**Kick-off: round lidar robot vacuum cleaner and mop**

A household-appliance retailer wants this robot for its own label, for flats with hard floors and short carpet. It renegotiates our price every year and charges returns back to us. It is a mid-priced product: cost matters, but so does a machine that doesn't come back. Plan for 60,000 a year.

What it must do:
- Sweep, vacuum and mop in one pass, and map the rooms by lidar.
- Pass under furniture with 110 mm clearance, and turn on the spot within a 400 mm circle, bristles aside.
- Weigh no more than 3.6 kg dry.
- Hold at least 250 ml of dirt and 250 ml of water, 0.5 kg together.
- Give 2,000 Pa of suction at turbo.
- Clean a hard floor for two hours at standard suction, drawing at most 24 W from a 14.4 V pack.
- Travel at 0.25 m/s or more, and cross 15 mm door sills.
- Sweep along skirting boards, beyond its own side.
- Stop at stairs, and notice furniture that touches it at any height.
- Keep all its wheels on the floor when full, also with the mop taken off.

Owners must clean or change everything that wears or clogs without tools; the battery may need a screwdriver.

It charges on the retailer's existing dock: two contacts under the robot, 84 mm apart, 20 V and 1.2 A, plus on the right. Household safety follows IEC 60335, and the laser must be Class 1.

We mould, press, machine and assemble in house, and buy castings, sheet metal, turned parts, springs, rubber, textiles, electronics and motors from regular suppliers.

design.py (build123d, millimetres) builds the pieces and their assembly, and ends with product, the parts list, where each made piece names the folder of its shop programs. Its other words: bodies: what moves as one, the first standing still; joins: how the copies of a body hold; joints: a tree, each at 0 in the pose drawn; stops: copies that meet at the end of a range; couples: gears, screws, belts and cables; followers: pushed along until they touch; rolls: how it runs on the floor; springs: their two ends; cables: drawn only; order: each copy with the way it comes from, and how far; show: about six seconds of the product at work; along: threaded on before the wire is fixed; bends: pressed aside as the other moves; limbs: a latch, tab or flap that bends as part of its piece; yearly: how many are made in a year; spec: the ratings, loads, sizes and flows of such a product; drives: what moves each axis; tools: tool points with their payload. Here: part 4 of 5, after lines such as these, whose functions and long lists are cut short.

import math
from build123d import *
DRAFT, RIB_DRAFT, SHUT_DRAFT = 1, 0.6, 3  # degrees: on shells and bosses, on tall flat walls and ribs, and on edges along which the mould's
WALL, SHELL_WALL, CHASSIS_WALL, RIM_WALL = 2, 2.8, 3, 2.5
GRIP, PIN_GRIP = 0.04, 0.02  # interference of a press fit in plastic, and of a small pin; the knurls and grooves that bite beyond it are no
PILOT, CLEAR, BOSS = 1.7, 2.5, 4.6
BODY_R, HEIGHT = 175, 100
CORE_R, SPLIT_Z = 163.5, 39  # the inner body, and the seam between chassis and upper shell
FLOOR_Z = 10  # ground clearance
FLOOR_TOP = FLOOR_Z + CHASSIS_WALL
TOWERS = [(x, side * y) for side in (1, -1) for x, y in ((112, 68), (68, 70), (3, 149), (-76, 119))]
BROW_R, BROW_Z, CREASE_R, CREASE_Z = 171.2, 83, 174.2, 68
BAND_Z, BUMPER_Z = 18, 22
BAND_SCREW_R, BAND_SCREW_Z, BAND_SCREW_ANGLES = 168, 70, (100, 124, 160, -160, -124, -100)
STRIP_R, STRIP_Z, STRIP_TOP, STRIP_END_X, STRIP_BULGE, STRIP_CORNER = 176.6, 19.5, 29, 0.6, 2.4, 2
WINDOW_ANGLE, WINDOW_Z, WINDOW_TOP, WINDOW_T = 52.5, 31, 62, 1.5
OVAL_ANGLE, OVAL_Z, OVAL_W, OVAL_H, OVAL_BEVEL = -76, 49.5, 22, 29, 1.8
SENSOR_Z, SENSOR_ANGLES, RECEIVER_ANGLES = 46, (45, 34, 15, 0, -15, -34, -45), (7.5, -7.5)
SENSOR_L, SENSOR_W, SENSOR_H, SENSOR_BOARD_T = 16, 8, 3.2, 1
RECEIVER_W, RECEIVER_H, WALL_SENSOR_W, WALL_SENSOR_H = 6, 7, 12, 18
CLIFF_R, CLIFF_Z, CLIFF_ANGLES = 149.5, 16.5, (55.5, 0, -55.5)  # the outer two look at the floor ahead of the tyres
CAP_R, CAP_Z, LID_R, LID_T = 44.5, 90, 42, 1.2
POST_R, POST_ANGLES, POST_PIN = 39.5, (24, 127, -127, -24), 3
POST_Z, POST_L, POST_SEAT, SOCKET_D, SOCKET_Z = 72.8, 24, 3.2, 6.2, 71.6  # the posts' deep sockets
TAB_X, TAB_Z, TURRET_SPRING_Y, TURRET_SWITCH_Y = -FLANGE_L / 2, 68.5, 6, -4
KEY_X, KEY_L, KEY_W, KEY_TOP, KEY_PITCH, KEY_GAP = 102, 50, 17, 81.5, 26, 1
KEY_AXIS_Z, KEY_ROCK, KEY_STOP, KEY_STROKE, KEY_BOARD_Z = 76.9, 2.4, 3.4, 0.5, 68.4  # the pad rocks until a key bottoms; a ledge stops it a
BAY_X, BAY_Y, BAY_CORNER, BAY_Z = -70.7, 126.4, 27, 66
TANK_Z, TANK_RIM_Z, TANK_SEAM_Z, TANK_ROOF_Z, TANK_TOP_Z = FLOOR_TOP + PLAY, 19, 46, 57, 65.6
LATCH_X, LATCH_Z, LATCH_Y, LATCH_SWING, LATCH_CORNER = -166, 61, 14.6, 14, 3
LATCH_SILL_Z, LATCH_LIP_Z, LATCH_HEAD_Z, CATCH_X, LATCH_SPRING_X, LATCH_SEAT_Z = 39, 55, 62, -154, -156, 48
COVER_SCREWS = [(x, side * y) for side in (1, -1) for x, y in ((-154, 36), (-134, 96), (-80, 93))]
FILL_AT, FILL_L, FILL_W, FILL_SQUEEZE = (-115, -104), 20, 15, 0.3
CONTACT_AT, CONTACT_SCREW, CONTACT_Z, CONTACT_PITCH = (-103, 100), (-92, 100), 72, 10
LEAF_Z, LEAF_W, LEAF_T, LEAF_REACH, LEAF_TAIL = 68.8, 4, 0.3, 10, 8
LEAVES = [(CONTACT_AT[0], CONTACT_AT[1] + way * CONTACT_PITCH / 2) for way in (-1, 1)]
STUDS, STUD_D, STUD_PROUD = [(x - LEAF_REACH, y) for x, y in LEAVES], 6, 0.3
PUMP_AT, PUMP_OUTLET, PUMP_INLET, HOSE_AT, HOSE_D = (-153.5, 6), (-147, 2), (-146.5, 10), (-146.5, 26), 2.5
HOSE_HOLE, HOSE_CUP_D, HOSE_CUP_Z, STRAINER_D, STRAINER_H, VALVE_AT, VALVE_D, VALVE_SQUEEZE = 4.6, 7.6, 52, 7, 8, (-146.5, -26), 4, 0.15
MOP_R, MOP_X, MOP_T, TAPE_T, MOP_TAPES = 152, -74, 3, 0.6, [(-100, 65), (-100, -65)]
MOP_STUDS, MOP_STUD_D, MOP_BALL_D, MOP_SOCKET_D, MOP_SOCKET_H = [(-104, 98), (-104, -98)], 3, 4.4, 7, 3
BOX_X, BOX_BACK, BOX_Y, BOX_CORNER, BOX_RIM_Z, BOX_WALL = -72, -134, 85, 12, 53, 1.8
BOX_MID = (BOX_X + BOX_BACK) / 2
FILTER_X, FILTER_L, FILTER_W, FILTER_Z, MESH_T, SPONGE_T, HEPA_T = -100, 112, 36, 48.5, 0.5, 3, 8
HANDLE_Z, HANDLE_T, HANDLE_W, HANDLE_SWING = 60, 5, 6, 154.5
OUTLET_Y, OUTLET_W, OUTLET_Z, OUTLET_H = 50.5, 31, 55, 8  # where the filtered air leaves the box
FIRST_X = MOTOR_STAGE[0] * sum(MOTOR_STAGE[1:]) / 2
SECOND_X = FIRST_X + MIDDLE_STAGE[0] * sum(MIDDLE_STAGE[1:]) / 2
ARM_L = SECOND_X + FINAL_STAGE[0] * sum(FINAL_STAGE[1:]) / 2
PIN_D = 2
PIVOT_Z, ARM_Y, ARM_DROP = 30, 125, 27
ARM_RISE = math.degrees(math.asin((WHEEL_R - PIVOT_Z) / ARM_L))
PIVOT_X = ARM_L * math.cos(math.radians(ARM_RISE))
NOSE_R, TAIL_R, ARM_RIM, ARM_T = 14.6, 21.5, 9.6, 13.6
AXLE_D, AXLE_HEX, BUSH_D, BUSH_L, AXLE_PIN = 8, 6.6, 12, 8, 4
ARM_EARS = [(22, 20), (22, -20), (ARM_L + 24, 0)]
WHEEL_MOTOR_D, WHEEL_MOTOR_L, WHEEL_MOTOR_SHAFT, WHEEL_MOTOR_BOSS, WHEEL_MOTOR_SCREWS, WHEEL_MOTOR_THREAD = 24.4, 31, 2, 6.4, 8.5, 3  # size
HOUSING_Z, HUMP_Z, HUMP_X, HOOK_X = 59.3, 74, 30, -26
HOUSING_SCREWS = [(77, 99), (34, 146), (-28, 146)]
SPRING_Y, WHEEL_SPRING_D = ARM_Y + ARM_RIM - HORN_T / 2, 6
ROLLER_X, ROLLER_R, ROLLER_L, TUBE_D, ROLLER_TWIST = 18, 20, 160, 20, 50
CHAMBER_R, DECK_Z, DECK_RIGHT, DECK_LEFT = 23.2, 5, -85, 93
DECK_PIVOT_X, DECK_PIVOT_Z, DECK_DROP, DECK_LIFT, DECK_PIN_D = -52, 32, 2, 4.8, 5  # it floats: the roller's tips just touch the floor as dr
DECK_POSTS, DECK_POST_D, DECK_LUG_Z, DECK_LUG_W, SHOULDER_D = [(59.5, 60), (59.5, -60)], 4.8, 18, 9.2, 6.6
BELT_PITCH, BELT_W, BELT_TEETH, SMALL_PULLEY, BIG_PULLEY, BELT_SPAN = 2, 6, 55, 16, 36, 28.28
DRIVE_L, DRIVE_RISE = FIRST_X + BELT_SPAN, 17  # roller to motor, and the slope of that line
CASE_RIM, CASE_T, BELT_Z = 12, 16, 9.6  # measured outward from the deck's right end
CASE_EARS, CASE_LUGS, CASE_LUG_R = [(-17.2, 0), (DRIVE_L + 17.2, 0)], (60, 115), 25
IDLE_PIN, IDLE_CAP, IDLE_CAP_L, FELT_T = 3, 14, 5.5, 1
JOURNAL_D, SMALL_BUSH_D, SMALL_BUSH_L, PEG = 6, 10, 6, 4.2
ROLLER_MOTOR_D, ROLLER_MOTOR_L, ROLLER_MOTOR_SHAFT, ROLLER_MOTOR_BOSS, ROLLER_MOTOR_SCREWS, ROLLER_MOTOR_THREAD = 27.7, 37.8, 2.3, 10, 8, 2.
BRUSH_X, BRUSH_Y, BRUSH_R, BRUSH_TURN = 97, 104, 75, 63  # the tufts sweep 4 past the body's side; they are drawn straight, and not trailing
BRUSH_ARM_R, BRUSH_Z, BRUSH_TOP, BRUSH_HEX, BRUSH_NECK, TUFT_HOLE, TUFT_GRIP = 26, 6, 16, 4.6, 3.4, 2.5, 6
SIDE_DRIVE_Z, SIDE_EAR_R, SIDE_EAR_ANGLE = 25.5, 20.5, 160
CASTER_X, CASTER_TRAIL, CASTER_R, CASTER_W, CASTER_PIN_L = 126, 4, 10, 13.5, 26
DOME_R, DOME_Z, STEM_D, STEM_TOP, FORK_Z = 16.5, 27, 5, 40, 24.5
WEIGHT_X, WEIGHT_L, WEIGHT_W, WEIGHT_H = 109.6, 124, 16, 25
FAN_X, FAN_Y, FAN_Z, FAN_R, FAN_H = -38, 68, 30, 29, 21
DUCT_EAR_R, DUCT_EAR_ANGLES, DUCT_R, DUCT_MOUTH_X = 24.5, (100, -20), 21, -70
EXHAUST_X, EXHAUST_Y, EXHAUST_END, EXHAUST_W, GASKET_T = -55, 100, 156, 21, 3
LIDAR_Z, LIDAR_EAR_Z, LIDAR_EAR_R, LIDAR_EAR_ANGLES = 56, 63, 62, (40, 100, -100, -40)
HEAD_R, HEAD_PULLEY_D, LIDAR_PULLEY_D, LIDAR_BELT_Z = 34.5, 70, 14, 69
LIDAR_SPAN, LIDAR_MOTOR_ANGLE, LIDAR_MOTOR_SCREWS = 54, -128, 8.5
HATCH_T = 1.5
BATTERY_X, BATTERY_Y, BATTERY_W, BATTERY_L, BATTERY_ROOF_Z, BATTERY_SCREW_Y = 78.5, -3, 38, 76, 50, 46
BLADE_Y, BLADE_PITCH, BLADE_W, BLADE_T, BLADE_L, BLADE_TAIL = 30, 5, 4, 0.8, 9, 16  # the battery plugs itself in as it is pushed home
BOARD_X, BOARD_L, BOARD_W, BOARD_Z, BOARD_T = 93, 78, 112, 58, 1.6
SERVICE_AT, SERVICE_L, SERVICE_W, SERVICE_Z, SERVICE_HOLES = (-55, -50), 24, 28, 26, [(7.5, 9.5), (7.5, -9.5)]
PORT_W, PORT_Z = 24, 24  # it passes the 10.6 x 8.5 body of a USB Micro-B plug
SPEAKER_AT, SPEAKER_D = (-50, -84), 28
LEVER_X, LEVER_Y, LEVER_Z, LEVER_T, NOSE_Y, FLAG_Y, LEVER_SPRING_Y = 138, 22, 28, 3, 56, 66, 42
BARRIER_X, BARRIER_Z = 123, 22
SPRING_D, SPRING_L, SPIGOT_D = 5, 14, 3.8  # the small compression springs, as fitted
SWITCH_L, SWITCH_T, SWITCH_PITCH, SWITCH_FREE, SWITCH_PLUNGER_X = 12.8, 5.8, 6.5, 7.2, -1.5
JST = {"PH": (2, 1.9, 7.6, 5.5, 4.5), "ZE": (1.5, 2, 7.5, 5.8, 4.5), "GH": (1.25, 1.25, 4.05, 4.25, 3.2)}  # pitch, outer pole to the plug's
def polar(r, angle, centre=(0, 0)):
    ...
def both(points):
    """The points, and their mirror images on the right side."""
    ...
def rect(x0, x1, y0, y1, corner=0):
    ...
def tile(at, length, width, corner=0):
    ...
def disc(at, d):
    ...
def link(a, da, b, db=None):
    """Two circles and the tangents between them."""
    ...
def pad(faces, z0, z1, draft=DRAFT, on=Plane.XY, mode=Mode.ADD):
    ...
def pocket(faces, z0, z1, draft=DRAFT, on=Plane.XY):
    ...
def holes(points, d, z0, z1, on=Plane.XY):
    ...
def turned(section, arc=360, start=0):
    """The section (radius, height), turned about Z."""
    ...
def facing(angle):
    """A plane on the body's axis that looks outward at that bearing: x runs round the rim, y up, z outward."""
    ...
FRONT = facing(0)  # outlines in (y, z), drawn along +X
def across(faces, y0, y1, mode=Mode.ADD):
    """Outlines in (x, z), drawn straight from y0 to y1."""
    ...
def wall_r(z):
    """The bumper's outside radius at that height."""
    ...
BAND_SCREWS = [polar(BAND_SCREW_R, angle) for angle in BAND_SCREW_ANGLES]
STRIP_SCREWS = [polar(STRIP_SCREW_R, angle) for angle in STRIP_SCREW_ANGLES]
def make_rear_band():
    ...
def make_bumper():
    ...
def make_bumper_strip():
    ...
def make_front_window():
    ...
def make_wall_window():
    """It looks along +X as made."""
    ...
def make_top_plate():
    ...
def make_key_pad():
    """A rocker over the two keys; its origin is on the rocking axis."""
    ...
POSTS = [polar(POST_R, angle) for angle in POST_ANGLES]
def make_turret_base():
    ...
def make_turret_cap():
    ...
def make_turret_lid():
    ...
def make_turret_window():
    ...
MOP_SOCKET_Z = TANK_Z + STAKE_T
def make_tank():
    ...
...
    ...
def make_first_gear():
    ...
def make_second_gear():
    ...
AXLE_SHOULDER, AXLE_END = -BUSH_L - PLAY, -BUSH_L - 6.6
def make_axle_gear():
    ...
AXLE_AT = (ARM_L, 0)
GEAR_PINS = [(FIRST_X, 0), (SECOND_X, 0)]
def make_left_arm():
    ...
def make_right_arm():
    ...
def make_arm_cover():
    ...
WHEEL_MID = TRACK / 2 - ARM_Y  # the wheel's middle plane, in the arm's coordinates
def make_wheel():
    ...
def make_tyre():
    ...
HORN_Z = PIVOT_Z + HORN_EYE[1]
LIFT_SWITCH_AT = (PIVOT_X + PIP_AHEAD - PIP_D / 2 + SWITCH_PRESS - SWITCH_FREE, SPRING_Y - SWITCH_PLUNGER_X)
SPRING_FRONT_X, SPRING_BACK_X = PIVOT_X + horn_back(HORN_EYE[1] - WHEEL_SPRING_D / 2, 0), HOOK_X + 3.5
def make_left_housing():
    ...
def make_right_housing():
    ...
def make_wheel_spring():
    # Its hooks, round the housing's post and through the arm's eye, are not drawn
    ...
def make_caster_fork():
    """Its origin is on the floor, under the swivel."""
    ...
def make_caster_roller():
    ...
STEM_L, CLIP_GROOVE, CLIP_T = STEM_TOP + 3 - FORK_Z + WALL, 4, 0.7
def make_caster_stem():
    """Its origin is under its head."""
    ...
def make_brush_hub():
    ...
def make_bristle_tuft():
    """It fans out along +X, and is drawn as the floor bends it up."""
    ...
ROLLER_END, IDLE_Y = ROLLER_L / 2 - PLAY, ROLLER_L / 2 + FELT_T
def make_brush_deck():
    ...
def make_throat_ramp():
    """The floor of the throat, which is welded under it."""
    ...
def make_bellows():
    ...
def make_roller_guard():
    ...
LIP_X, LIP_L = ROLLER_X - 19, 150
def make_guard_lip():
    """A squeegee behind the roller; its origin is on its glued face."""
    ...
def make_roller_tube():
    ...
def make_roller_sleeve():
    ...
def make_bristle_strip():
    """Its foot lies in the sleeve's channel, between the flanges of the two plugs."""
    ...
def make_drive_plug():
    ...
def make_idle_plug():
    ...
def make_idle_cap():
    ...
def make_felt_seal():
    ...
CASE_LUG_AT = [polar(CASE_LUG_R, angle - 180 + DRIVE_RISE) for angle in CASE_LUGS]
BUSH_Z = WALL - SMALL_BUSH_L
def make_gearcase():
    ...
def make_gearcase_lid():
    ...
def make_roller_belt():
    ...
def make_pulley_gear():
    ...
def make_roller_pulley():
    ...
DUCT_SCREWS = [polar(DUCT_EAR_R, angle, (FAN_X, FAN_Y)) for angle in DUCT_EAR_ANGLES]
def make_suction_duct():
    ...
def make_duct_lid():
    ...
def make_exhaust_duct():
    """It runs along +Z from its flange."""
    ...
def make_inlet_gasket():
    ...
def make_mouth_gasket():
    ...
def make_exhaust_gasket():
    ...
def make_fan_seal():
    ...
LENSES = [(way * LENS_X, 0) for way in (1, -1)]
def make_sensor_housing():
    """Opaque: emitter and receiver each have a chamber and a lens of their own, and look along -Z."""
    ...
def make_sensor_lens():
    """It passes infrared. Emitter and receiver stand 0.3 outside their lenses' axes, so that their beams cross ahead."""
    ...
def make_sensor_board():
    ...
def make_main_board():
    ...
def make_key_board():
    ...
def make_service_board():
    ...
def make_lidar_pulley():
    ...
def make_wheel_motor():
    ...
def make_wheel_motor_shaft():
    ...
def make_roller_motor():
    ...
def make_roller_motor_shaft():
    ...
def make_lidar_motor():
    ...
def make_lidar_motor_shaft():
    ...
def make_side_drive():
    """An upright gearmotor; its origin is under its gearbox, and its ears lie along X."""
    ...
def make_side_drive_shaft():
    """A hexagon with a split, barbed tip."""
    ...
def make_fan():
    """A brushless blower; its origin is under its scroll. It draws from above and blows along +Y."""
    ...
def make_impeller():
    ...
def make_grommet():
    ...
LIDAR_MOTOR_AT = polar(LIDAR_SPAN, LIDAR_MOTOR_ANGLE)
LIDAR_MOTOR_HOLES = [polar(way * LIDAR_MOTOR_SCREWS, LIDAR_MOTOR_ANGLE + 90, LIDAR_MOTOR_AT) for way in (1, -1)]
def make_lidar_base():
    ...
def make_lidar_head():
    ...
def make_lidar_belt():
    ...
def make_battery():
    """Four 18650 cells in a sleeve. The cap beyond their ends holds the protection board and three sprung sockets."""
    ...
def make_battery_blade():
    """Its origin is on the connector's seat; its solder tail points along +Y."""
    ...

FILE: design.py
def make_battery_connector():
    """Its origin is on its seat, at the middle blade."""
    ears = [(x - BATTERY_X, y - BLADE_Y) for x, y in BLADE_POSTS]
    with BuildPart() as body:
        pad(link(ears[0], 6, ears[1]), 0, WALL, 0)
        pad(rect(-7.5, 7.5, -5, BLADE_TAIL - 2, 1), 0, 3, 0)
        add([Pos(X=x - BATTERY_X) * make_battery_blade() for x, _ in BLADES], mode=Mode.SUBTRACT)
        holes(ears, CLEAR, 0, WALL)
    return body.part


def make_speaker():
    """It sounds along -Z, from its rim on z = 0."""
    r = SPEAKER_D / 2
    with BuildPart() as speaker:
        add(turned([(r - 2, 0), (r, 0), (r, 1.2), (r - 3, 3.1), (6.8, 3.1), (6.8, 5), (0, 5), (0, 1), (4.5, 2), (r - 2, 0.6)]))
        pad(tile((9, 0), 3, 6), 3, 3.8, 0)  # terminals
    return speaker.part


def make_switch():
    """Long-stroke subminiature microswitch: it lies on z = 0 with its plunger toward +Y."""
    with BuildPart() as switch:
        pad(rect(-SWITCH_L / 2, SWITCH_L / 2, -1.5, 5, 0.4), 0, SWITCH_T, 0)
        pad(rect(-5.5, 5.5, -5, -1.5), 1, SWITCH_T - 1, 0)  # potted terminals
        holes([(way * SWITCH_PITCH / 2, 0) for way in (1, -1)], 2, 0, SWITCH_T)
        across(disc((SWITCH_PLUNGER_X, SWITCH_T / 2), 1.7), 1.5, 5, Mode.SUBTRACT)
    return switch.part


def make_switch_plunger():
    with BuildPart() as plunger:
        across(disc((SWITCH_PLUNGER_X, SWITCH_T / 2), 1.6), 3.6, SWITCH_FREE)
        fillet(plunger.edges().group_by(Axis.Y)[-1], 0.3)
    return plunger.part


def make_key_switch():
    with BuildPart() as switch:
        pad(tile((0, 0), 6, 6), 0, 3.5, 0)
        pad([tile(at, 2, 0.7) for at in both([(3.5, 2.25), (-3.5, 2.25)])], 0, 0.3, 0)
        holes([(0, 0)], 3.7, 2.7 - KEY_STROKE, 3.5)
    return switch.part


def make_key_switch_button():
    with BuildPart() as button:
        pad(disc((0, 0), 3.5), 2.7, 5, 0)
    return button.part


def make_light_barrier():
    """Its origin is under its screw; the slot opens toward +X."""
    mid = LEVER_Z - BARRIER_Z
    with BuildPart() as barrier:
        pad(rect(2.5, 12, -3, 3), 0, 2 * mid, 0)
        pad(link((0, 0), 6, (4, 0)), 0, WALL, 0)
        pocket(rect(5, 12, -3, 3), mid - 2.2, mid + 2.2, 0)
        holes([(0, 0)], CLEAR, 0, WALL)
    return barrier.part


def make_wall_sensor():
    """It looks along -Z."""
    with BuildPart() as sensor:
        pad(tile((0, 0), 5, 3), 0, 1.2, 0)
        pad(tile((0, 0), WALL_SENSOR_W, WALL_SENSOR_H, 1), 1.2, 2.4, 0)
    return sensor.part


def make_dock_receiver():
    with BuildPart() as receiver:
        pad(tile((0, 0), RECEIVER_W, RECEIVER_H, 0.5), 0, 3.6, 0)
        pad(tile((0, 0), 8, 9), 3.6, SENSOR_H + SENSOR_BOARD_T, 0)  # its carrier, with the solder pads
    return receiver.part


def socket(poles, series="PH"):
    """JST, side entry: its mouth lies on x = 0 and faces +X."""
    pitch, margin, length, height, depth = JST[series]
    half = (poles - 1) * pitch / 2 + margin
    with BuildPart() as body:
        pad(rect(-length, 0, -half - 1, half + 1), 0, height, 0)
        pocket(rect(-depth, 0, -half, half), 0.8, height - 0.8, 0)
        pocket(rect(-depth, 0, -0.6, 0.6), height - 0.8, height, 0)  # keyway
    return body.part


def plug(poles, series="PH"):
    pitch, margin, _, height, depth = JST[series]
    half = (poles - 1) * pitch / 2 + margin + GRIP / 2
    with BuildPart() as body:
        pad(rect(-depth, 2.3, -half, half), 0.8, height - 0.8, 0)
        pad(rect(0.5 - depth, 2.3, -0.5, 0.5), height - 0.8, height - 0.2, 0)
    return body.part


def make_socket_2():
    return socket(2)


def make_socket_4():
    return socket(4)


def make_socket_5():
    return socket(5)


def make_socket_6():
    return socket(6)


def make_socket_ze_2():
    return socket(2, "ZE")


def make_socket_gh_2():
    return socket(2, "GH")


def make_socket_gh_4():
    return socket(4, "GH")


def make_plug_2():
    return plug(2)


def make_plug_4():
    return plug(4)


def make_plug_5():
    return plug(5)


def make_plug_6():
    return plug(6)


def make_plug_ze_2():
    return plug(2, "ZE")


def make_plug_gh_2():
    return plug(2, "GH")


def make_plug_gh_4():
    return plug(4, "GH")


# Standard parts

def screw(d, length, head, high, point):
    """A pan-head screw with a cross recess: its head bears on z = 0, and its shank points to -Z."""
    tip = (0.1 * d, 0.8 * d) if point else (0.38 * d, 0.12 * d)
    with BuildPart() as body:
        add(turned([(0, -length), (tip[0], -length), (d / 2, tip[1] - length), (d / 2, 0), (head / 2, 0), (head / 2, 0.58 * high), (0.33 * head, high), (0, high)]))
        pocket([tile((0, 0), d, 0.2 * d), tile((0, 0), 0.2 * d, d)], high / 2, high, 0)
    return body.part


def make_big_screw():
    return screw(2.9, 9.5, 5.5, 2.4, True)


def make_small_screw():
    return screw(2.2, 6.5, 4.2, 1.83, True)


def make_flanged_screw():
    return screw(2.2, 6.5, 7, 1.8, True)


def make_motor_screw():
    return screw(ROLLER_MOTOR_THREAD, 5, 5, 2.1, False)


def make_wheel_motor_screw():
    return screw(WHEEL_MOTOR_THREAD, 5, 5.6, 2.4, False)


def make_lidar_motor_screw():
    return screw(2, 4, 4, 1.6, False)


def dowel(d, length):
    with BuildPart() as pin:
        pad(disc((0, 0), d), 0, length, 0)
        chamfer(pin.edges().filter_by(GeomType.CIRCLE), 0.1 * d)
    return pin.part


def make_gear_pin():
    return dowel(PIN_D, 12)


def make_pulley_pin():
    return dowel(PIN_D, 14)


def make_short_pin():
    return dowel(PIN_D, 8)


def make_axle_pin():
    return dowel(AXLE_PIN, 12)


def make_idle_pin():
    return dowel(IDLE_PIN, 12)


def make_caster_pin():
    return dowel(IDLE_PIN, CASTER_PIN_L)


def make_turret_post():
    return dowel(POST_PIN, POST_L)


def bush(bore, outside, length):
    with BuildPart() as ring:
        pad(disc((0, 0), outside), 0, length, 0)
        holes([(0, 0)], bore, 0, length)
        chamfer(ring.edges().filter_by(GeomType.CIRCLE), 0.3)
    return ring.part


def make_axle_bush():
    return bush(AXLE_D, BUSH_D, BUSH_L)


def make_pulley_bush():
    return bush(JOURNAL_D, SMALL_BUSH_D, SMALL_BUSH_L)


def make_idle_bush():
    return bush(IDLE_PIN + 0.04, 6, 4)


def make_stem_clip():
    with BuildPart() as clip:
        pad(disc((0, 0), 9), 0, CLIP_T, 0)
        pocket([disc((0, 0), CLIP_GROOVE), rect(0, 5, -0.42 * CLIP_GROOVE, 0.42 * CLIP_GROOVE)], 0, CLIP_T, 0)
    return clip.part


# Where the copies stand

def frame_at(origin, x, z):
    return Plane(origin, x_dir=x, z_dir=z).location


def from_above(points, z):
    return [Pos(x, y, z) for x, y in points]


def from_below(points, z):
    return [Pos(x, y, z) * Rot(X=180) for x, y in points]


def along_x(x, y, z):
    return FRONT.location * Pos(y, z, x)


def along_y(x, y, z):
    return facing(90).location * Pos(-x, z, y)


def rearward(rise):
    return -math.cos(math.radians(rise)), 0, math.sin(math.radians(rise))


def behind_window(angle, z, depth):
    """On the inside of the bumper's leaning wall, looking out along its own -Z."""
    lean = math.degrees(math.atan2(BODY_R - CREASE_R, CREASE_Z - BUMPER_Z))
    return facing(angle).location * Pos(0, z, wall_r(z) - depth) * Rot(X=180 - lean)


ARMS = [frame_at((PIVOT_X, side * ARM_Y, PIVOT_Z), rearward(ARM_RISE), (0, side, 0)) for side in (1, -1)]
CASE = frame_at((ROLLER_X, DECK_RIGHT, ROLLER_R), rearward(DRIVE_RISE), (0, -1, 0))
ROLLER_MOTOR = CASE * Pos(X=DRIVE_L) * Rot(Z=180)
ROLLER = along_y(ROLLER_X, 0, ROLLER_R)
CASTER_AXLE = along_y(CASTER_X - CASTER_TRAIL, 0, CASTER_R)
SIDE_DRIVES = [Pos(*at, SIDE_DRIVE_Z) * Rot(Z=turn) for at, turn in zip(BRUSHES, (SIDE_EAR_ANGLE, 180 - SIDE_EAR_ANGLE))]
HUBS = [Pos(*at, BRUSH_Z) * Rot(Z=side * BRUSH_TURN) for at, side in zip(BRUSHES, (1, -1))]
FAN = Pos(FAN_X, FAN_Y, FAN_Z)
LIDAR_MOTOR = Pos(*LIDAR_MOTOR_AT, LIDAR_EAR_Z) * Rot(Z=LIDAR_MOTOR_ANGLE + 180)
LEVER_PLACES = [Pos(*LEVERS[0], LEVER_Z), Pos(*LEVERS[1], LEVER_Z) * Rot(X=180)]
RETURN_SPRINGS = [*[along_x(LEVER_SEAT_X - SPRING_L, side * LEVER_SPRING_Y, LEVER_Z) for side in (1, -1)], along_x(TAB_FACE_X - SPRING_L, TURRET_SPRING_Y, TAB_Z)]
SWITCHES = [Pos(*LIFT_SWITCH_AT, HOUSING_Z + SWITCH_T) * Rot(Z=-90) * Rot(Y=180), Pos(LIFT_SWITCH_AT[0], -LIFT_SWITCH_AT[1], HOUSING_Z) * Rot(Z=-90),
            Pos(*TURRET_SWITCH_AT, TAB_Z - SWITCH_T / 2) * Rot(Z=-90)]
KEYS = from_above([(KEY_X + way * KEY_PITCH / 2, 0) for way in (1, -1)], KEY_BOARD_Z + BOARD_T)
SENSORS = [*[Rot(Z=angle) * Pos(CLIFF_R, 0, CLIFF_Z) * Rot(Z=90) for angle in CLIFF_ANGLES],
           *[behind_window(angle, SENSOR_Z, WINDOW_T + 0.05) * Rot(Z=90) for angle in SENSOR_ANGLES]]
SENSOR_BOARDS = [place * Pos(Z=SENSOR_H + SENSOR_BOARD_T) * Rot(X=180) for place in SENSORS]
RECEIVERS = [behind_window(angle, SENSOR_Z, WINDOW_T + 0.03) for angle in RECEIVER_ANGLES]
WALL_SENSOR = behind_window(OVAL_ANGLE, OVAL_Z, RIM_WALL + 1.22)

# The main board's sockets: poles, the edge that each faces, and its place along that edge
PORTS = {"left wheel": (6, 90, -19.5), "battery": (5, 90, -3), "left brush": (2, 90, 9.5), "left floor": (4, 90, 21),
         "right wheel": (6, -90, -19), "roller": (2, -90, -4), "right brush": (2, -90, 8), "right floor": (4, -90, 21),
         "fan": (4, 180, 24), "pump": (2, 180, 12), "lidar": (6, 180, -2), "service": (4, 180, -18), "speaker": (2, 180, -30),
         "keys": (6, 0, 37.5), "left eyes": (6, 0, 20), "front floor": (4, 0, 4.5), "right eyes": (6, 0, -11), "wall": (6, 0, -28.5), "charge": (2, 0, -42)}
PINS = {"left wheel": "L_LIFT L_HALL +3V3 GND L_B L_A", "battery": "PACK PACK NTC GND GND", "left brush": "VBAT L_BRUSH", "left floor": "IR GND L_CLIFF L_BUMP",
        "right wheel": "R_A R_B GND +3V3 R_HALL R_LIFT", "roller": "VBAT ROLLER", "right brush": "VBAT R_BRUSH", "right floor": "R_BUMP R_CLIFF GND IR",
        "fan": "VBAT GND FAN_PWM FAN_TACH", "pump": "+5V PUMP", "lidar": "LIDAR_5V SPIN GND LIDAR_RX GND TURRET", "service": "NRST GND DM DP", "speaker": "SPK_A SPK_B",
        "keys": "+3V3 GND PUSH HOME BLUE RED", "left eyes": "+3V3 GND EYE1 EYE2 EYE3 L_DOCK", "front floor": "IR GND F_CLIFF -",
        "right eyes": "+3V3 GND EYE5 EYE6 EYE7 R_DOCK", "wall": "+3V3 GND EYE4 SCL SDA IR", "charge": "DOCK GND"}  # the nets of each socket, from pole 1
OWN_SERIES = {"charge": "ZE", "speaker": "GH", "service": "GH"}  # so that none of these leads fits a motor's or the fan's socket; all others are JST PH


def port_at(name):
    """The middle of a socket's mouth, on the board."""
    _, bearing, along = PORTS[name]
    x, y = polar(1, bearing)
    return (along, round(y) * BOARD_W / 2) if bearing % 180 else (round(x) * BOARD_L / 2, along)


def port_place(name):
    return Pos(BOARD_X, 0, BOARD_Z + BOARD_T) * Pos(*port_at(name)) * Rot(Z=PORTS[name][1])


def ports(poles):
    return [name for name in PORTS if PORTS[name][0] == poles and name not in OWN_SERIES]


FASTENERS = {
    "Screw": {"left arm": [ARMS[0] * place for place in from_above(ARM_EARS, ARM_RIM + 1.8)],
              "right arm": [ARMS[1] * place for place in from_above(ARM_EARS, ARM_RIM + 1.8)],
              "housings": from_above(both(HOUSING_SCREWS), PIVOT_Z + WALL),
              "gearcase": [CASE * place for place in from_above(CASE_LUG_AT, WALL)],
              "gearcase lid": [CASE * place for place in from_above(CASE_EARS, CASE_RIM + 1.8)],
              "side drives": from_above(SIDE_EARS, SIDE_DRIVE_Z + WALL),
              "barriers": from_above(BARRIERS, BARRIER_Z + WALL),
              "duct": from_above(DUCT_SCREWS, OUTLET_Z),
              "battery connector": from_above(BLADE_POSTS, BLADE_Z + WALL),
              "boards": from_above(BOARD_POSTS, BOARD_Z + BOARD_T) + from_above(SERVICE_POSTS, SERVICE_Z + BOARD_T),
              "shell": from_below(BAND_SCREWS, BAND_SCREW_Z) + from_below(LIDAR_SCREWS, LIDAR_EAR_Z) + from_below(KEY_SCREWS, KEY_BOARD_Z) + from_below([CONTACT_SCREW], CONTACT_Z - 1.5),
              "strip": from_below(STRIP_SCREWS, STRIP_Z + 1),
              "hatch": from_below(HATCH_SCREWS, FLOOR_Z + WALL),
              "tank cover": from_above(COVER_SCREWS, TANK_ROOF_Z + WALL)},
    "Big screw": {"left wheel": [ARMS[0] * place for place in from_below([AXLE_AT], AXLE_END - 1.8)],
                  "right wheel": [ARMS[1] * place for place in from_below([AXLE_AT], AXLE_END - 1.8)],
                  "towers": from_below(TOWERS, SPLIT_Z - CHASSIS_WALL)},
    "Flanged screw": {"levers": from_above(LEVERS, LEVER_POST_TOP), "deck stops": from_above(DECK_POSTS, DECK_POST_TOP), "fan": from_above(FAN_POSTS, FAN_SEAT_Z + 4.5),
                      "left switch": from_above([switch_screw(LIFT_SWITCH_AT)], HOUSING_Z + SWITCH_T), "right switch": from_above(both([switch_screw(LIFT_SWITCH_AT)])[1:], HOUSING_Z + SWITCH_T),
                      "turret switch": from_below([switch_screw(TURRET_SWITCH_AT)], TAB_Z - SWITCH_T / 2), "counterweight": from_above(WEIGHT_POSTS, WEIGHT_Z + WEIGHT_H)},
    "Wheel motor screw": {"left motor": [ARMS[0] * place for place in from_above(both([(0, WHEEL_MOTOR_SCREWS)]), WALL)],
                          "right motor": [ARMS[1] * place for place in from_above(both([(0, WHEEL_MOTOR_SCREWS)]), WALL)]},
    "Motor screw": {"roller motor": [ROLLER_MOTOR * place for place in from_above(both([(0, ROLLER_MOTOR_SCREWS)]), WALL)]},
    "Lidar motor screw": {"lidar motor": from_above(LIDAR_MOTOR_HOLES, LIDAR_EAR_Z + WALL)}}


def screw_places(kind):
    return [place for places in FASTENERS[kind].values() for place in places]


def screws(*uses):
    """The names of the screws that have these uses."""
    return [f"{kind}-{k + 1}" for kind, groups in FASTENERS.items() for k, use in enumerate(use for use in groups for _ in groups[use]) if use in uses]


if __name__ == "__main__":
    chassis, upper_shell, rear_band, top_plate, battery_cover = make_chassis(), make_upper_shell(), make_rear_band(), make_top_plate(), make_battery_cover()

    bumper, bumper_strip, front_window, wall_window, lever = make_bumper(), make_bumper_strip(), make_front_window(), make_wall_window(), make_bumper_lever()
    turret_base, turret_cap, turret_lid, turret_window, turret_post = make_turret_base(), make_turret_cap(), make_turret_lid(), make_turret_window(), make_turret_post()
    key_pad, key_switch, key_button, switch, plunger = make_key_pad(), make_key_switch(), make_key_switch_button(), make_switch(), make_switch_plunger()
    tank, tank_top, tank_cover, latch, fill_plug = make_tank(), make_tank_top(), make_tank_cover(), make_latch(), make_fill_plug()
    mop_plate, mop_cloth, mop_tape, water_pump = make_mop_plate(), make_mop_cloth(), make_mop_tape(), make_water_pump()
    mop_stud, mop_socket, mop_spring = make_mop_stud(), make_mop_socket(), make_mop_spring()
    hose_grommet, vent_valve, strainer = make_hose_grommet(), make_vent_valve(), make_strainer()
    inlet_flap, box_seal, lid_seal = make_inlet_flap(), make_box_seal(), make_lid_seal()
    stud, contact_block, contact_leaf = make_contact_stud(), make_contact_block(), make_contact_leaf()
    dust_box, filter_frame, box_lid, box_handle, short_pin = make_dust_box(), make_filter_frame(), make_box_lid(), make_box_handle(), make_short_pin()
    filter_mesh, filter_sponge, hepa_filter, filter_band = make_filter_mesh(), make_filter_sponge(), make_hepa_filter(), make_filter_band()
    left_arm, right_arm, arm_cover, left_housing, right_housing = make_left_arm(), make_right_arm(), make_arm_cover(), make_left_housing(), make_right_housing()
    pinion, first_gear, second_gear, axle_gear, wheel, tyre = make_motor_pinion(), make_first_gear(), make_second_gear(), make_axle_gear(), make_wheel(), make_tyre()
    wheel_motor, wheel_motor_shaft, gear_pin, axle_pin, axle_bush = make_wheel_motor(), make_wheel_motor_shaft(), make_gear_pin(), make_axle_pin(), make_axle_bush()
    wheel_spring, return_spring, latch_spring = make_wheel_spring(), make_return_spring(), make_latch_spring()
    caster_fork, caster_roller, caster_stem, caster_pin, stem_clip = make_caster_fork(), make_caster_roller(), make_caster_stem(), make_caster_pin(), make_stem_clip()
    side_drive, side_shaft, brush_hub, tuft = make_side_drive(), make_side_drive_shaft(), make_brush_hub(), make_bristle_tuft()
    brush_deck, throat_ramp, bellows, roller_guard, guard_lip = make_brush_deck(), make_throat_ramp(), make_bellows(), make_roller_guard(), make_guard_lip()
    roller_tube, roller_sleeve, bristle_strip, drive_plug, idle_plug = make_roller_tube(), make_roller_sleeve(), make_bristle_strip(), make_drive_plug(), make_idle_plug()
    idle_pin, idle_bush, idle_cap, felt_seal, pulley_bush, pulley_pin = make_idle_pin(), make_idle_bush(), make_idle_cap(), make_felt_seal(), make_pulley_bush(), make_pulley_pin()
    gearcase, gearcase_lid, pulley_gear, roller_pulley, roller_belt = make_gearcase(), make_gearcase_lid(), make_pulley_gear(), make_roller_pulley(), make_roller_belt()
    roller_motor, roller_motor_shaft, fan, impeller, grommet = make_roller_motor(), make_roller_motor_shaft(), make_fan(), make_impeller(), make_grommet()
    suction_duct, duct_lid, exhaust_duct = make_suction_duct(), make_duct_lid(), make_exhaust_duct()
    fan_seal, inlet_gasket, mouth_gasket, exhaust_gasket = make_fan_seal(), make_inlet_gasket(), make_mouth_gasket(), make_exhaust_gasket()
    lidar_base, lidar_head, lidar_motor, lidar_shaft = make_lidar_base(), make_lidar_head(), make_lidar_motor(), make_lidar_motor_shaft()
    lidar_pulley, lidar_belt, battery, speaker, charging_pad = make_lidar_pulley(), make_lidar_belt(), make_battery(), make_speaker(), make_charging_pad()
    battery_connector, battery_blade, counterweight = make_battery_connector(), make_battery_blade(), make_counterweight()
    main_board, key_board, service_board, service_plug = make_main_board(), make_key_board(), make_service_board(), make_service_plug()
    sensor_housing, sensor_board, barrier, receiver, wall_sensor = make_sensor_housing(), make_sensor_board(), make_light_barrier(), make_dock_receiver(), make_wall_sensor()
    socket_2, socket_4, socket_6, plug_2, plug_4, plug_6 = make_socket_2(), make_socket_4(), make_socket_6(), make_plug_2(), make_plug_4(), make_plug_6()
    small_screw, big_screw, flanged_screw = make_small_screw(), make_big_screw(), make_flanged_screw()
    motor_screw, wheel_motor_screw, lidar_motor_screw = make_motor_screw(), make_wheel_motor_screw(), make_lidar_motor_screw()
    roller_pinion, sensor_lens, socket_5, plug_5 = make_roller_pinion(), make_sensor_lens(), make_socket_5(), make_plug_5()
    socket_ze_2, socket_gh_2, socket_gh_4 = make_socket_ze_2(), make_socket_gh_2(), make_socket_gh_4()
    plug_ze_2, plug_gh_2, plug_gh_4 = make_plug_ze_2(), make_plug_gh_2(), make_plug_gh_4()
    assembly = Compound(children=[
        Pos() * chassis,  # Chassis-1
        Pos() * upper_shell,  # Upper shell-1
        Pos() * rear_band,  # Rear band-1
        Pos() * top_plate,  # Top plate-1
        Pos() * battery_cover,  # Battery cover-1
        Pos(WEIGHT_X, 0, WEIGHT_Z) * counterweight,  # Counterweight-1
        Pos() * bumper,  # Bumper-1
        Pos() * bumper_strip,  # Bumper strip-1
        Pos() * front_window,  # Front window-1
        Rot(Z=OVAL_ANGLE) * wall_window,  # Wall window-1
        *[place * lever for place in LEVER_PLACES],  # Bumper lever
        *[place * return_spring for place in RETURN_SPRINGS],  # Return spring
        Pos() * turret_base,  # Turret base-1
        Pos() * turret_cap,  # Turret cap-1
        Pos(Z=HEIGHT - LID_T) * turret_lid,  # Turret lid-1
        Pos() * turret_window,  # Turret window-1
        *[place * turret_post for place in from_above(POSTS, POST_Z)],  # Turret post
        Pos(KEY_X, 0, KEY_AXIS_Z) * key_pad,  # Key pad-1
        *[place * key_switch for place in KEYS],  # Key switch
        *[place * key_button for place in KEYS],  # Key button
        *[place * switch for place in SWITCHES],  # Microswitch
        *[place * plunger for place in SWITCHES],  # Switch plunger
        Pos() * tank,  # Tank-1
        Pos() * tank_top,  # Tank top-1
        Pos() * tank_cover,  # Tank cover-1
        Pos(LATCH_X, 0, LATCH_Z) * latch,  # Latch-1
        Pos(LATCH_SPRING_X, 0, LATCH_SEAT_Z) * latch_spring,  # Latch spring-1
        Pos(*FILL_AT, TANK_TOP_Z - WALL) * fill_plug,  # Fill plug-1
        Pos() * mop_plate,  # Mop plate-1
        Pos() * mop_cloth,  # Mop cloth-1
        *[place * mop_tape for place in from_above(MOP_TAPES, MOP_T)],  # Mop tape
        *[place * mop_stud for place in from_above(MOP_STUDS, MOP_STUD_Z)],  # Mop stud
        *[place * mop_socket for place in from_above(MOP_STUDS, MOP_SOCKET_Z)],  # Mop socket
        *[place * mop_spring for place in from_above(MOP_STUDS, MOP_TOP)],  # Mop spring
        Pos(*PUMP_AT, TANK_Z + WALL) * water_pump,  # Water pump-1
        Pos(*HOSE_AT, TANK_Z) * strainer,  # Strainer-1
        Pos(*HOSE_AT, HOSE_CUP_Z) * hose_grommet,  # Hose grommet-1
        Pos(*VALVE_AT, TANK_ROOF_Z) * vent_valve,  # Vent valve-1
        *[place * stud for place in from_above(STUDS, TANK_TOP_Z)],  # Contact stud
        Pos(*CONTACT_AT, CONTACT_Z) * contact_block,  # Contact block-1
        *[place * contact_leaf for place in from_above(LEAVES, LEAF_Z)],  # Contact leaf
        Pos() * dust_box,  # Dust box-1
        FLAP_PLACE * inlet_flap,  # Inlet flap-1
        Pos() * filter_frame,  # Filter frame-1
        Pos() * box_seal,  # Box seal-1
        Pos() * lid_seal,  # Lid seal-1
        Pos(FILTER_X, 0, FILTER_Z) * filter_mesh,  # Filter mesh-1
        Pos(FILTER_X, 0, FILTER_Z + MESH_T) * filter_sponge,  # Filter sponge-1
        Pos(FILTER_X, 0, FILTER_Z + MESH_T + SPONGE_T) * hepa_filter,  # HEPA filter-1
        Pos(FILTER_X, 0, FILTER_Z + MESH_T + SPONGE_T) * filter_band,  # Filter band-1
        Pos() * box_lid,  # Box lid-1
        Pos(BOX_MID, 0, HANDLE_Z) * box_handle,  # Box handle-1
        *[place * short_pin for place in (along_y(BOX_MID, BOX_Y - 8, HANDLE_Z), along_y(BOX_MID, -BOX_Y, HANDLE_Z), CASE * Pos(Z=CASE_T - 8.8))],  # Short pin
        Pos() * left_housing,  # Left housing-1
        Pos() * right_housing,  # Right housing-1
        ARMS[0] * left_arm,  # Left arm-1
        ARMS[1] * right_arm,  # Right arm-1
        *[arm * arm_cover for arm in ARMS],  # Arm cover
        *[arm * wheel_motor for arm in ARMS],  # Wheel motor
        *[arm * wheel_motor_shaft for arm in ARMS],  # Wheel motor shaft
        *[arm * pinion for arm in ARMS],  # Motor pinion
        *[arm * Pos(X=FIRST_X) * first_gear for arm in ARMS],  # First gear
        *[arm * Pos(X=SECOND_X) * second_gear for arm in ARMS],  # Second gear
        *[arm * Pos(X=ARM_L) * axle_gear for arm in ARMS],  # Axle gear
        *[arm * place * gear_pin for arm in ARMS for place in from_above(GEAR_PINS, 0.7)],  # Gear pin
        *[arm * Pos(ARM_L, 0, ARM_T - 13) * axle_pin for arm in ARMS],  # Axle pin
        *[arm * Pos(ARM_L, 0, -BUSH_L) * axle_bush for arm in ARMS],  # Axle bush
        *[arm * Pos(ARM_L, 0, WHEEL_MID) * wheel for arm in ARMS],  # Wheel
        *[arm * Pos(ARM_L, 0, WHEEL_MID) * Rot(Z=side * ARM_RISE) * tyre for arm, side in zip(ARMS, (-1, 1))],  # Tyre
        *[along_x(SPRING_BACK_X, side * SPRING_Y, HORN_Z) * wheel_spring for side in (1, -1)],  # Wheel spring
        Pos(*CASTER_AT) * caster_fork,  # Caster fork-1
        Pos(*CASTER_AT, FORK_Z - WALL) * caster_stem,  # Caster stem-1
        Pos(*CASTER_AT, STEM_TOP + 0.12) * stem_clip,  # Stem clip-1
        CASTER_AXLE * caster_roller,  # Caster roller-1
        CASTER_AXLE * Pos(Z=-CASTER_PIN_L / 2) * caster_pin,  # Caster pin-1
        *[place * side_drive for place in SIDE_DRIVES],  # Side drive
        *[hub * Pos(Z=SIDE_DRIVE_Z - BRUSH_Z) * side_shaft for hub in HUBS],  # Side drive shaft
        *[hub * brush_hub for hub in HUBS],  # Brush hub
        *[hub * Rot(Z=120 * k) * tuft for hub in HUBS for k in range(3)],  # Bristle tuft
        Pos() * brush_deck,  # Brush deck-1
        Pos() * throat_ramp,  # Throat ramp-1
        Pos() * bellows,  # Bellows-1
        Pos() * roller_guard,  # Roller guard-1
        Pos(LIP_X, 0, DECK_Z - WALL) * guard_lip,  # Guard lip-1
        ROLLER * roller_tube,  # Roller tube-1
        ROLLER * roller_sleeve,  # Roller sleeve-1
        *[ROLLER * Rot(Z=turn) * bristle_strip for turn in (90, -90)],  # Bristle strip
        CASE * Pos(Z=DECK_RIGHT + ROLLER_END) * drive_plug,  # Drive plug-1
        ROLLER * Pos(Z=ROLLER_END) * idle_plug,  # Idle plug-1
        ROLLER * Pos(Z=ROLLER_END - 6.5) * idle_pin,  # Idle pin-1
        ROLLER * Pos(Z=IDLE_Y) * idle_bush,  # Idle bush-1
        ROLLER * Pos(Z=IDLE_Y) * idle_cap,  # Idle cap-1
        *[place * felt_seal for place in (CASE * Pos(Z=BUSH_Z - FELT_T), ROLLER * Pos(Z=IDLE_Y - FELT_T))],  # Felt seal
        CASE * gearcase,  # Gearcase-1
        CASE * gearcase_lid,  # Gearcase lid-1
        CASE * Pos(Z=BUSH_Z) * pulley_bush,  # Pulley bush-1
        CASE * Pos(BELT_SPAN, 0, 0.7) * pulley_pin,  # Pulley pin-1
        ROLLER_MOTOR * roller_motor,  # Roller motor-1
        ROLLER_MOTOR * roller_motor_shaft,  # Roller motor shaft-1
        ROLLER_MOTOR * roller_pinion,  # Roller pinion-1
        ROLLER_MOTOR * Pos(X=FIRST_X) * pulley_gear,  # Pulley gear-1
        ROLLER_MOTOR * Pos(X=DRIVE_L) * roller_pulley,  # Roller pulley-1
        ROLLER_MOTOR * Pos(FIRST_X, 0, BELT_Z) * roller_belt,  # Roller belt-1
        FAN * fan,  # Fan-1
        FAN * impeller,  # Impeller-1
        *[place * grommet for place in from_above(FAN_POSTS, FAN_SEAT_Z)],  # Grommet
        FAN * Pos(Z=FAN_H) * fan_seal,  # Fan seal-1
        Pos() * suction_duct,  # Suction duct-1
        Pos() * duct_lid,  # Duct lid-1
        along_x(BOX_X, 0, BOX_RIM_Z) * Rot(X=DRAFT) * Pos(Y=DECK_PIVOT_Z - BOX_RIM_Z) * inlet_gasket,  # Inlet gasket-1
        along_x(DUCT_MOUTH_X - GASKET_T, OUTLET_Y, OUTLET_Z + OUTLET_H / 2) * mouth_gasket,  # Mouth gasket-1
        along_y(EXHAUST_X, EXHAUST_Y, FAN_MID_Z) * exhaust_gasket,  # Exhaust gasket-1
        along_y(EXHAUST_X, EXHAUST_Y + GASKET_T, FAN_MID_Z) * exhaust_duct,  # Exhaust duct-1
        Pos() * lidar_base,  # Lidar base-1
        Pos() * lidar_head,  # Lidar head-1
        LIDAR_MOTOR * lidar_motor,  # Lidar motor-1
        LIDAR_MOTOR * lidar_shaft,  # Lidar motor shaft-1
        Pos(*LIDAR_MOTOR_AT, LIDAR_BELT_Z) * lidar_pulley,  # Lidar pulley-1
        Pos(Z=LIDAR_BELT_Z) * Rot(Z=LIDAR_MOTOR_ANGLE) * lidar_belt,  # Lidar belt-1
        Pos(BATTERY_X, BATTERY_Y, FLOOR_Z + HATCH_T) * battery,  # Battery-1
        Pos(BATTERY_X, BLADE_Y, BLADE_Z) * battery_connector,  # Battery connector-1
        *[place * battery_blade for place in from_above(BLADES, BLADE_Z)],  # Battery blade
        Pos(*SPEAKER_AT, FLOOR_TOP + 1) * speaker,  # Speaker-1
        *[place * charging_pad for place in from_above(PADS, FLOOR_Z)],  # Charging pad
        Pos(BOARD_X, 0, BOARD_Z) * main_board,  # Main board-1
        Pos(KEY_X, 0, KEY_BOARD_Z) * key_board,  # Key board-1
        Pos(*SERVICE_AT, SERVICE_Z) * service_board,  # Service board-1
        along_x(BAY_X, SERVICE_AT[1], (PORT_Z + SPLIT_Z) / 2) * service_plug,  # Service plug-1
        *[place * sensor_housing for place in SENSORS],  # Sensor housing
        *[place * Pos(*at) * sensor_lens for place in SENSORS for at in LENSES],  # Sensor lens
        *[place * sensor_board for place in SENSOR_BOARDS],  # Sensor board
        *[place * barrier for place in from_above(BARRIERS, BARRIER_Z)],  # Light barrier
        *[place * receiver for place in RECEIVERS],  # Dock receiver
        WALL_SENSOR * wall_sensor,  # Wall sensor-1
        *[port_place(name) * socket_2 for name in ports(2)],  # Socket 2P
        *[port_place(name) * socket_4 for name in ports(4)],  # Socket 4P
        *[port_place(name) * socket_5 for name in ports(5)],  # Socket 5P
        *[port_place(name) * socket_6 for name in ports(6)],  # Socket 6P
        port_place("charge") * socket_ze_2,  # Socket ZE 2P-1
        port_place("speaker") * socket_gh_2,  # Socket GH 2P-1
        port_place("service") * socket_gh_4,  # Socket GH 4P-1
        *[port_place(name) * plug_2 for name in ports(2)],  # Plug 2P
        *[port_place(name) * plug_4 for name in ports(4)],  # Plug 4P
        *[port_place(name) * plug_5 for name in ports(5)],  # Plug 5P
        *[port_place(name) * plug_6 for name in ports(6)],  # Plug 6P
        port_place("charge") * plug_ze_2,  # Plug ZE 2P-1
        port_place("speaker") * plug_gh_2,  # Plug GH 2P-1
        port_place("service") * plug_gh_4,  # Plug GH 4P-1
        *[place * small_screw for place in screw_places("Screw")],  # Screw
        *[place * big_screw for place in screw_places("Big screw")],  # Big screw
        *[place * flanged_screw for place in screw_places("Flanged screw")],  # Flanged screw
        *[place * motor_screw for place in screw_places("Motor screw")],  # Motor screw
        *[place * wheel_motor_screw for place in screw_places("Wheel motor screw")],  # Wheel motor screw
        *[place * lidar_motor_screw for place in screw_places("Lidar motor screw")],  # Lidar motor screw
    ])


# The product

WHITE, BLACK, DARK, NATURAL, GREY = "#f1f2f4 plastic", "#17181b plastic", "#22262b plastic", "#e9e6dc plastic", "#8a8d92 plastic"
SMOKED, TEAL, BLUE = "#4a4038 translucent plastic", "#2f6f78 translucent plastic", "#3d8fc4 plastic"
MADE = [  # material, finish, pieces
    ("PC-ABS V0", BLACK, "Chassis, Battery cover"),
    ("ABS", WHITE, "Upper shell, Rear band, Top plate, Bumper"),
    ("PC-ABS", WHITE, "Turret base, Turret cap, Turret lid"),
    ("ABS", DARK, "Bumper strip, Left housing, Right housing, Wheel, Brush deck, Throat ramp, Suction duct, Duct lid, Exhaust duct, Mop plate, Sensor housing"),
    ("ABS", GREY, "Roller guard, Roller tube, Drive plug, Idle plug"),
    ("ABS", SMOKED, "Tank, Tank cover, Dust box, Box lid"),
    ("ABS", TEAL, "Tank top"),
    ("ABS", BLUE, "Filter frame"),
    ("PC", "#0c0c0e plastic", "Front window, Wall window, Turret window, Sensor lens"),
    ("PC", "#77797c plastic", "Key pad, Box handle"),
    ("acetal (POM)", BLACK, "Latch, Caster fork"),
    ("acetal (POM)", NATURAL, "Bumper lever, Motor pinion, Roller pinion, Second gear, Roller pulley, Lidar pulley"),
    ("PA6", NATURAL, "First gear, Axle gear, Pulley gear, Caster roller, Idle cap"),
    ("PA6", BLACK, "Brush hub"),
    ("PA6-GF30", DARK, "Left arm, Right arm, Arm cover, Gearcase, Gearcase lid"),
    ("TPE", "black rubber", "Tyre"),
    ("rubber NBR", "black rubber", "Bellows, Guard lip, Service plug, Inlet flap"),
    ("TPU", BLUE, "Roller sleeve"),
    ("silicone", BLUE, "Fill plug"),
    ("foam", "#2a2a2c plastic", "Fan seal, Inlet gasket, Mouth gasket, Exhaust gasket, Filter sponge"),
    ("felt", GREY, "Felt seal"),
    ("fabric", "#55585c plastic", "Mop cloth, Filter mesh"),
    ("cold-heading steel C10C", "zinc steel", "Caster stem"),
    ("mild steel S235", "zinc steel", "Counterweight"),
    ("brass C260", "nickel", "Charging pad"),
    ("spring steel", "steel", "Wheel spring, Return spring"),
    ("stainless steel 304", "steel", "Latch spring, Mop spring"),
    ("FR4", "green", "Main board, Key board, Service board, Sensor board")]


def bought(name, material, finish, grams, **more):
    return {"bought": name, "material": material, "finish": finish, "grams": grams, **more}


def tapped(d, pitch, apart):
    return [{"male": False, "d": d, "pitch": pitch, "from": [0, y, 0], "to": [0, y, -3.5]} for y in (apart, -apart)]


WHEEL_MOTOR_NAME = "brushed DC motor 370, 12 V, 4800 rpm, 1.3 A stall, with knurled shaft and Hall encoder"
ROLLER_MOTOR_NAME = "brushed DC motor RS-385, 12 V, 9500 rpm, 0.8 A, 7.5 mN m, with knurled shaft"
LIDAR_MOTOR_NAME = "brushed DC motor RF-300, 6 V, 5000 rpm, 0.1 A, with knurled shaft"
SIDE_DRIVE_NAME, FAN_NAME = "upright DC motor with 50:1 gearbox, 12 V, 150 rpm, 0.15 A", "brushless motor with blower fan, 14.4 V 24 W, 2000 Pa, 25000 rpm"
LIDAR_NAME, CONTACT_NAME = "triangulation lidar unit 5 V, Class 1, 360 degrees", "two-pole leaf spring contact block, 2 A, 10 mm pitch, 2.5 mm travel, free height 7.3"
SWITCH_NAME, KEY_NAME = "snap-action microswitch with long-stroke plunger, 2.1 mm travel, 13 mm case, 1 A", "tactile switch 6 x 6 x 5, 0.5 mm travel, surface mount, 1.6 N"
HEPA_NAME, CONNECTOR_NAME = "pleated HEPA filter 110 x 34 x 8, with foam seal", "three-pole blade connector, 5 A, 5 mm pitch"
PIECES = {name: {"folder": name.lower().replace(" ", "_"), "material": material, "finish": finish} for material, finish, names in MADE for name in names.split(", ")} | {
    "Wheel motor": bought(WHEEL_MOTOR_NAME, "steel", "zinc steel", 55, threads=tapped(WHEEL_MOTOR_THREAD, 0.5, WHEEL_MOTOR_SCREWS)),
    "Wheel motor shaft": bought(WHEEL_MOTOR_NAME, "steel", "steel", 0.4),
    "Roller motor": bought(ROLLER_MOTOR_NAME, "steel", "zinc steel", 75, threads=tapped(ROLLER_MOTOR_THREAD, 0.45, ROLLER_MOTOR_SCREWS)),
    "Roller motor shaft": bought(ROLLER_MOTOR_NAME, "steel", "steel", 0.5),
    "Lidar motor": bought(LIDAR_MOTOR_NAME, "steel", "zinc steel", 21.6, threads=tapped(2, 0.4, LIDAR_MOTOR_SCREWS)),
    "Lidar motor shaft": bought(LIDAR_MOTOR_NAME, "steel", "steel", 0.3),
    "Side drive": bought(SIDE_DRIVE_NAME, "steel", "zinc steel", 62),
    "Side drive shaft": bought(SIDE_DRIVE_NAME, "pom", NATURAL, 1),
    "Fan": bought(FAN_NAME, "pbt", BLACK, 95),
    "Impeller": bought(FAN_NAME, "pbt", NATURAL, 12),
    "Lidar base": bought(LIDAR_NAME, "pc", BLACK, 90),
    "Lidar head": bought(LIDAR_NAME, "pc", BLACK, 70),
    "Water pump": bought("micro diaphragm water pump 5 V 0.5 W, with check valves", "pbt", BLACK, 12),
    "Battery": bought("lithium-ion battery pack 14.4 V 3200 mAh, 4 x 18650, with protection board and thermistor", "steel", "#2b62b0 plastic", 210),
    "Speaker": bought("mylar speaker, 28 mm, 8 ohm, 1 W", "steel", "zinc steel", 6),
    "Microswitch": bought(SWITCH_NAME, "pbt", BLACK, 0.5),
    "Switch plunger": bought(SWITCH_NAME, "pbt", "red plastic", 0.01),
    "Key switch": bought(KEY_NAME, "pa6", BLACK, 0.25),
    "Key button": bought(KEY_NAME, "pom", GREY, 0.03),
    "Light barrier": bought("slotted infrared light barrier 3.3 V, 4.4 mm slot, with lug", "pc", BLACK, 1),
    "Dock receiver": bought("infrared receiver module 38 kHz, 3.3 V", "pc", BLACK, 0.3),
    "Wall sensor": bought("time-of-flight distance sensor module 3.3 V, I2C", "pc", BLACK, 1),
    "Contact block": bought(CONTACT_NAME, "pa6", BLACK, 0.9),
    "Contact leaf": bought(CONTACT_NAME, "phosphor bronze", "nickel", 0.1, flexible=True),
    "Contact stud": bought("knurled contact stud 6 x 3 x 4, nickel-plated brass", "brass", "nickel", 0.4),
    "Battery connector": bought(CONNECTOR_NAME, "pa6", BLACK, 1.1),
    "Battery blade": bought(CONNECTOR_NAME, "brass", "nickel", 0.4),
    "HEPA filter": bought(HEPA_NAME, "paper", WHITE, 9),
    "Filter band": bought(HEPA_NAME, "foam", "#2a2a2c plastic", 0.2),
    "Box seal": bought("self-adhesive foam tape 2 x 4, 425 long", "foam", "#2a2a2c plastic", 0.3),
    "Lid seal": bought("self-adhesive foam tape 2 x 4, 345 long", "foam", "#2a2a2c plastic", 0.25),
    "Hose grommet": bought("silicone sealing grommet for a 2.5 hose, 4.6 hole in 2 mm", "silicone", NATURAL, 0.1),
    "Vent valve": bought("silicone duckbill valve 4 mm", "silicone", NATURAL, 0.1),
    "Strainer": bought("suction strainer, 0.2 mm mesh, moulded into a 7 mm silicone plug with a pull tab", "silicone", NATURAL, 0.5),
    "Mop stud": bought("ball stud 4.4 on a knurled 3 mm shank, stainless", "stainless steel", "steel", 1),
    "Mop socket": bought("rubber ball stud grommet 3.3 x 7 x 3", "rubber", "black rubber", 0.1),
    "Mop tape": bought("self-adhesive hook tape 25 x 60", "fabric", BLACK, 0.6),
    "Bristle tuft": bought("tuft of nylon bristles 2.5 x 55", "nylon bristle", "#2f4a2a plastic", 0.25, flexible=True),
    "Bristle strip": bought("strip brush on a flexible dovetail foot, nylon bristles 9 x 156", "nylon bristle", DARK, 2.5, flexible=True),
    "Roller belt": bought("timing belt round-tooth 2 mm, 6 wide, endless, 110 long, 55 teeth", "rubber", "black rubber", 1, flexible=True),
    "Lidar belt": bought("round drive belt 1.5 mm, endless, 240 long", "polyurethane", "green", 0.45, flexible=True),

    "Grommet": bought("anti-vibration grommet, 4.2 bore, for a 6 mm hole in 1.5 mm", "rubber", "black rubber", 0.2),
    "Axle bush": bought("sintered bronze bush 8 x 12 x 8", "bronze", "bronze", 3.4),
    "Pulley bush": bought("sintered bronze bush 6 x 10 x 6", "bronze", "bronze", 2),
    "Idle bush": bought("sintered bronze bush 3 x 6 x 4", "bronze", "bronze", 0.6),
    **{f"Socket {poles}P": bought(f"JST PH socket, {poles} poles, side entry, 2 A", "pa6", NATURAL, 0.1 * poles) for poles in (2, 4, 5, 6)},
    **{f"Plug {poles}P": bought(f"JST PH plug, {poles} poles, 2 A", "pa6", NATURAL, 0.06 * poles) for poles in (2, 4, 5, 6)},
    "Socket ZE 2P": bought("JST ZE socket, 2 poles, side entry, 2 A", "pa6", NATURAL, 0.3), "Plug ZE 2P": bought("JST ZE plug, 2 poles, 2 A", "pa6", NATURAL, 0.12),
    **{f"Socket GH {poles}P": bought(f"JST GH socket, {poles} poles, side entry, 1 A", "pa6", NATURAL, 0.05 * poles) for poles in (2, 4)},
    **{f"Plug GH {poles}P": bought(f"JST GH plug, {poles} poles, 1 A", "pa6", NATURAL, 0.03 * poles) for poles in (2, 4)},
    "Flanged screw": bought("flanged thread-forming screw 2.2 x 6.5", "steel", "zinc steel", 0.6, threads=[{"male": True, "d": 2.2, "pitch": -0.8, "from": [0, 0, 0], "to": [0, 0, -6.5]}]),
    "Screw": {"bought": "TAPPING 2.2x6.5"}, "Big screw": {"bought": "TAPPING 2.9x9.5"},
    "Motor screw": {"bought": "ISO7045 M2.5x5"}, "Wheel motor screw": {"bought": "ISO7045 M3x5"}, "Lidar motor screw": {"bought": "ISO7045 M2x4"},
    "Gear pin": {"bought": "ISO2338 2x12"}, "Pulley pin": {"bought": "ISO2338 2x14"}, "Stem clip": {"bought": "DIN6799 4"},
    "Short pin": bought("steel pin 2 x 8, knurled at one end", "steel", "steel", 0.2),
    "Axle pin": bought("steel pin 4 x 12, knurled at one end", "steel", "steel", 1.2),
    "Idle pin": bought("steel pin 3 x 12, knurled at one end", "steel", "steel", 0.7),
    "Caster pin": {"bought": "ISO2338 3x26"},
    "Turret post": bought("steel pin 3 x 24, knurled at both ends", "steel", "blackened steel", 1.3)}
PIECES["Charging pad"]["flexible"] = PIECES["Bellows"]["flexible"] = True
PIECES["Tank"]["set"] = True  # its two collars are heat-staked over the mop's sockets


def one(names, number=1):
    return [f"{name}-{number}" for name in names.split(", ")]


def some(name, last, first=1):
    return [f"{name}-{number}" for number in range(first, last + 1)]


def xyz(place, point=(0, 0, 0)):
    return [round(value, 3) for value in (place * Pos(point)).position]


def hinge(name, on, at, axis, **more):
    return {"name": name, "type": "hinge", "on": on, "moves": name, "at": list(at), "axis": list(axis), **more}


def slide(name, on, at, axis, travel, **more):
    return hinge(name, on, at, axis, range=[0, travel], **more) | {"type": "slide"}


def put(copies, way=None, travel=30, **more):
    return {"put": copies if isinstance(copies, list) else [copies], **({"from": list(way), "travel": travel} if way else {}), **more}


def group(name, *steps):
    return {"group": name, "steps": list(steps)}


UP, DOWN, AHEAD, BACK, LEFT, RIGHT = (0, 0, 1), (0, 0, -1), (1, 0, 0), (-1, 0, 0), (0, 1, 0), (0, -1, 0)
SIDES = [("left", 1, 1), ("right", 2, -1)]  # name, number of its copies, and its sign in Y
SOCKETS = {name: f"Socket {OWN_SERIES[name]} {poles}P-1" if name in OWN_SERIES else f"Socket {poles}P-{ports(poles).index(name) + 1}" for name, (poles, _, _) in PORTS.items()}
PLUGS = {name: copy.replace("Socket", "Plug") for name, copy in SOCKETS.items()}
CLIFF_COUNT, SENSOR_COUNT = len(CLIFF_ANGLES), len(SENSORS)
CASSETTE_TRAVEL = 130
MOP = [*one("Mop plate, Mop cloth"), *some("Mop tape", 2), *some("Mop stud", 2), *some("Mop spring", 2)]

bodies = {
    "frame": ["Chassis-1"],
    "bumper": [*one("Bumper, Bumper strip, Front window, Wall window, Wall sensor"), *some("Dock receiver", 2), *screws("strip"),
               *some("Sensor housing", SENSOR_COUNT, CLIFF_COUNT + 1), *some("Sensor board", SENSOR_COUNT, CLIFF_COUNT + 1), *some("Sensor lens", 2 * SENSOR_COUNT, 2 * CLIFF_COUNT + 1)],
    "turret": [*one("Turret base, Turret cap, Turret lid, Turret window"), *some("Turret post", 4)],
    "turret switch": ["Switch plunger-3"], "key pad": ["Key pad-1"], "start key": ["Key button-1"], "home key": ["Key button-2"],
    "cassette": [*one("Tank, Tank top, Tank cover, Latch spring, Fill plug, Water pump, Strainer, Hose grommet, Vent valve"), *some("Contact stud", 2), *some("Mop socket", 2), *screws("tank cover")],
    "mop": MOP,
    "latch": ["Latch-1"], "handle": ["Box handle-1", *some("Short pin", 2)],
    "dust box": one("Dust box, Inlet gasket, Inlet flap, Filter frame, Box seal, Lid seal, Filter mesh, Filter sponge, HEPA filter, Filter band, Box lid"),
    "caster": one("Caster fork, Caster stem, Stem clip, Caster pin"), "caster roller": ["Caster roller-1"],
    "deck": [*one("Brush deck, Throat ramp, Bellows, Roller guard, Guard lip, Idle bush, Idle cap, Gearcase, Gearcase lid, Pulley bush, Roller motor, Roller belt"),
             *some("Felt seal", 2), "Pulley pin-1", "Short pin-3", *screws("gearcase", "gearcase lid", "roller motor")],
    "roller": [*one("Roller tube, Roller sleeve, Drive plug, Idle plug, Idle pin, Roller pulley"), *some("Bristle strip", 2)],
    "pulley gear": ["Pulley gear-1"], "roller rotor": one("Roller motor shaft, Roller pinion"),
    "fan": ["Impeller-1"], "lidar": ["Lidar head-1"], "lidar rotor": one("Lidar motor shaft, Lidar pulley")}
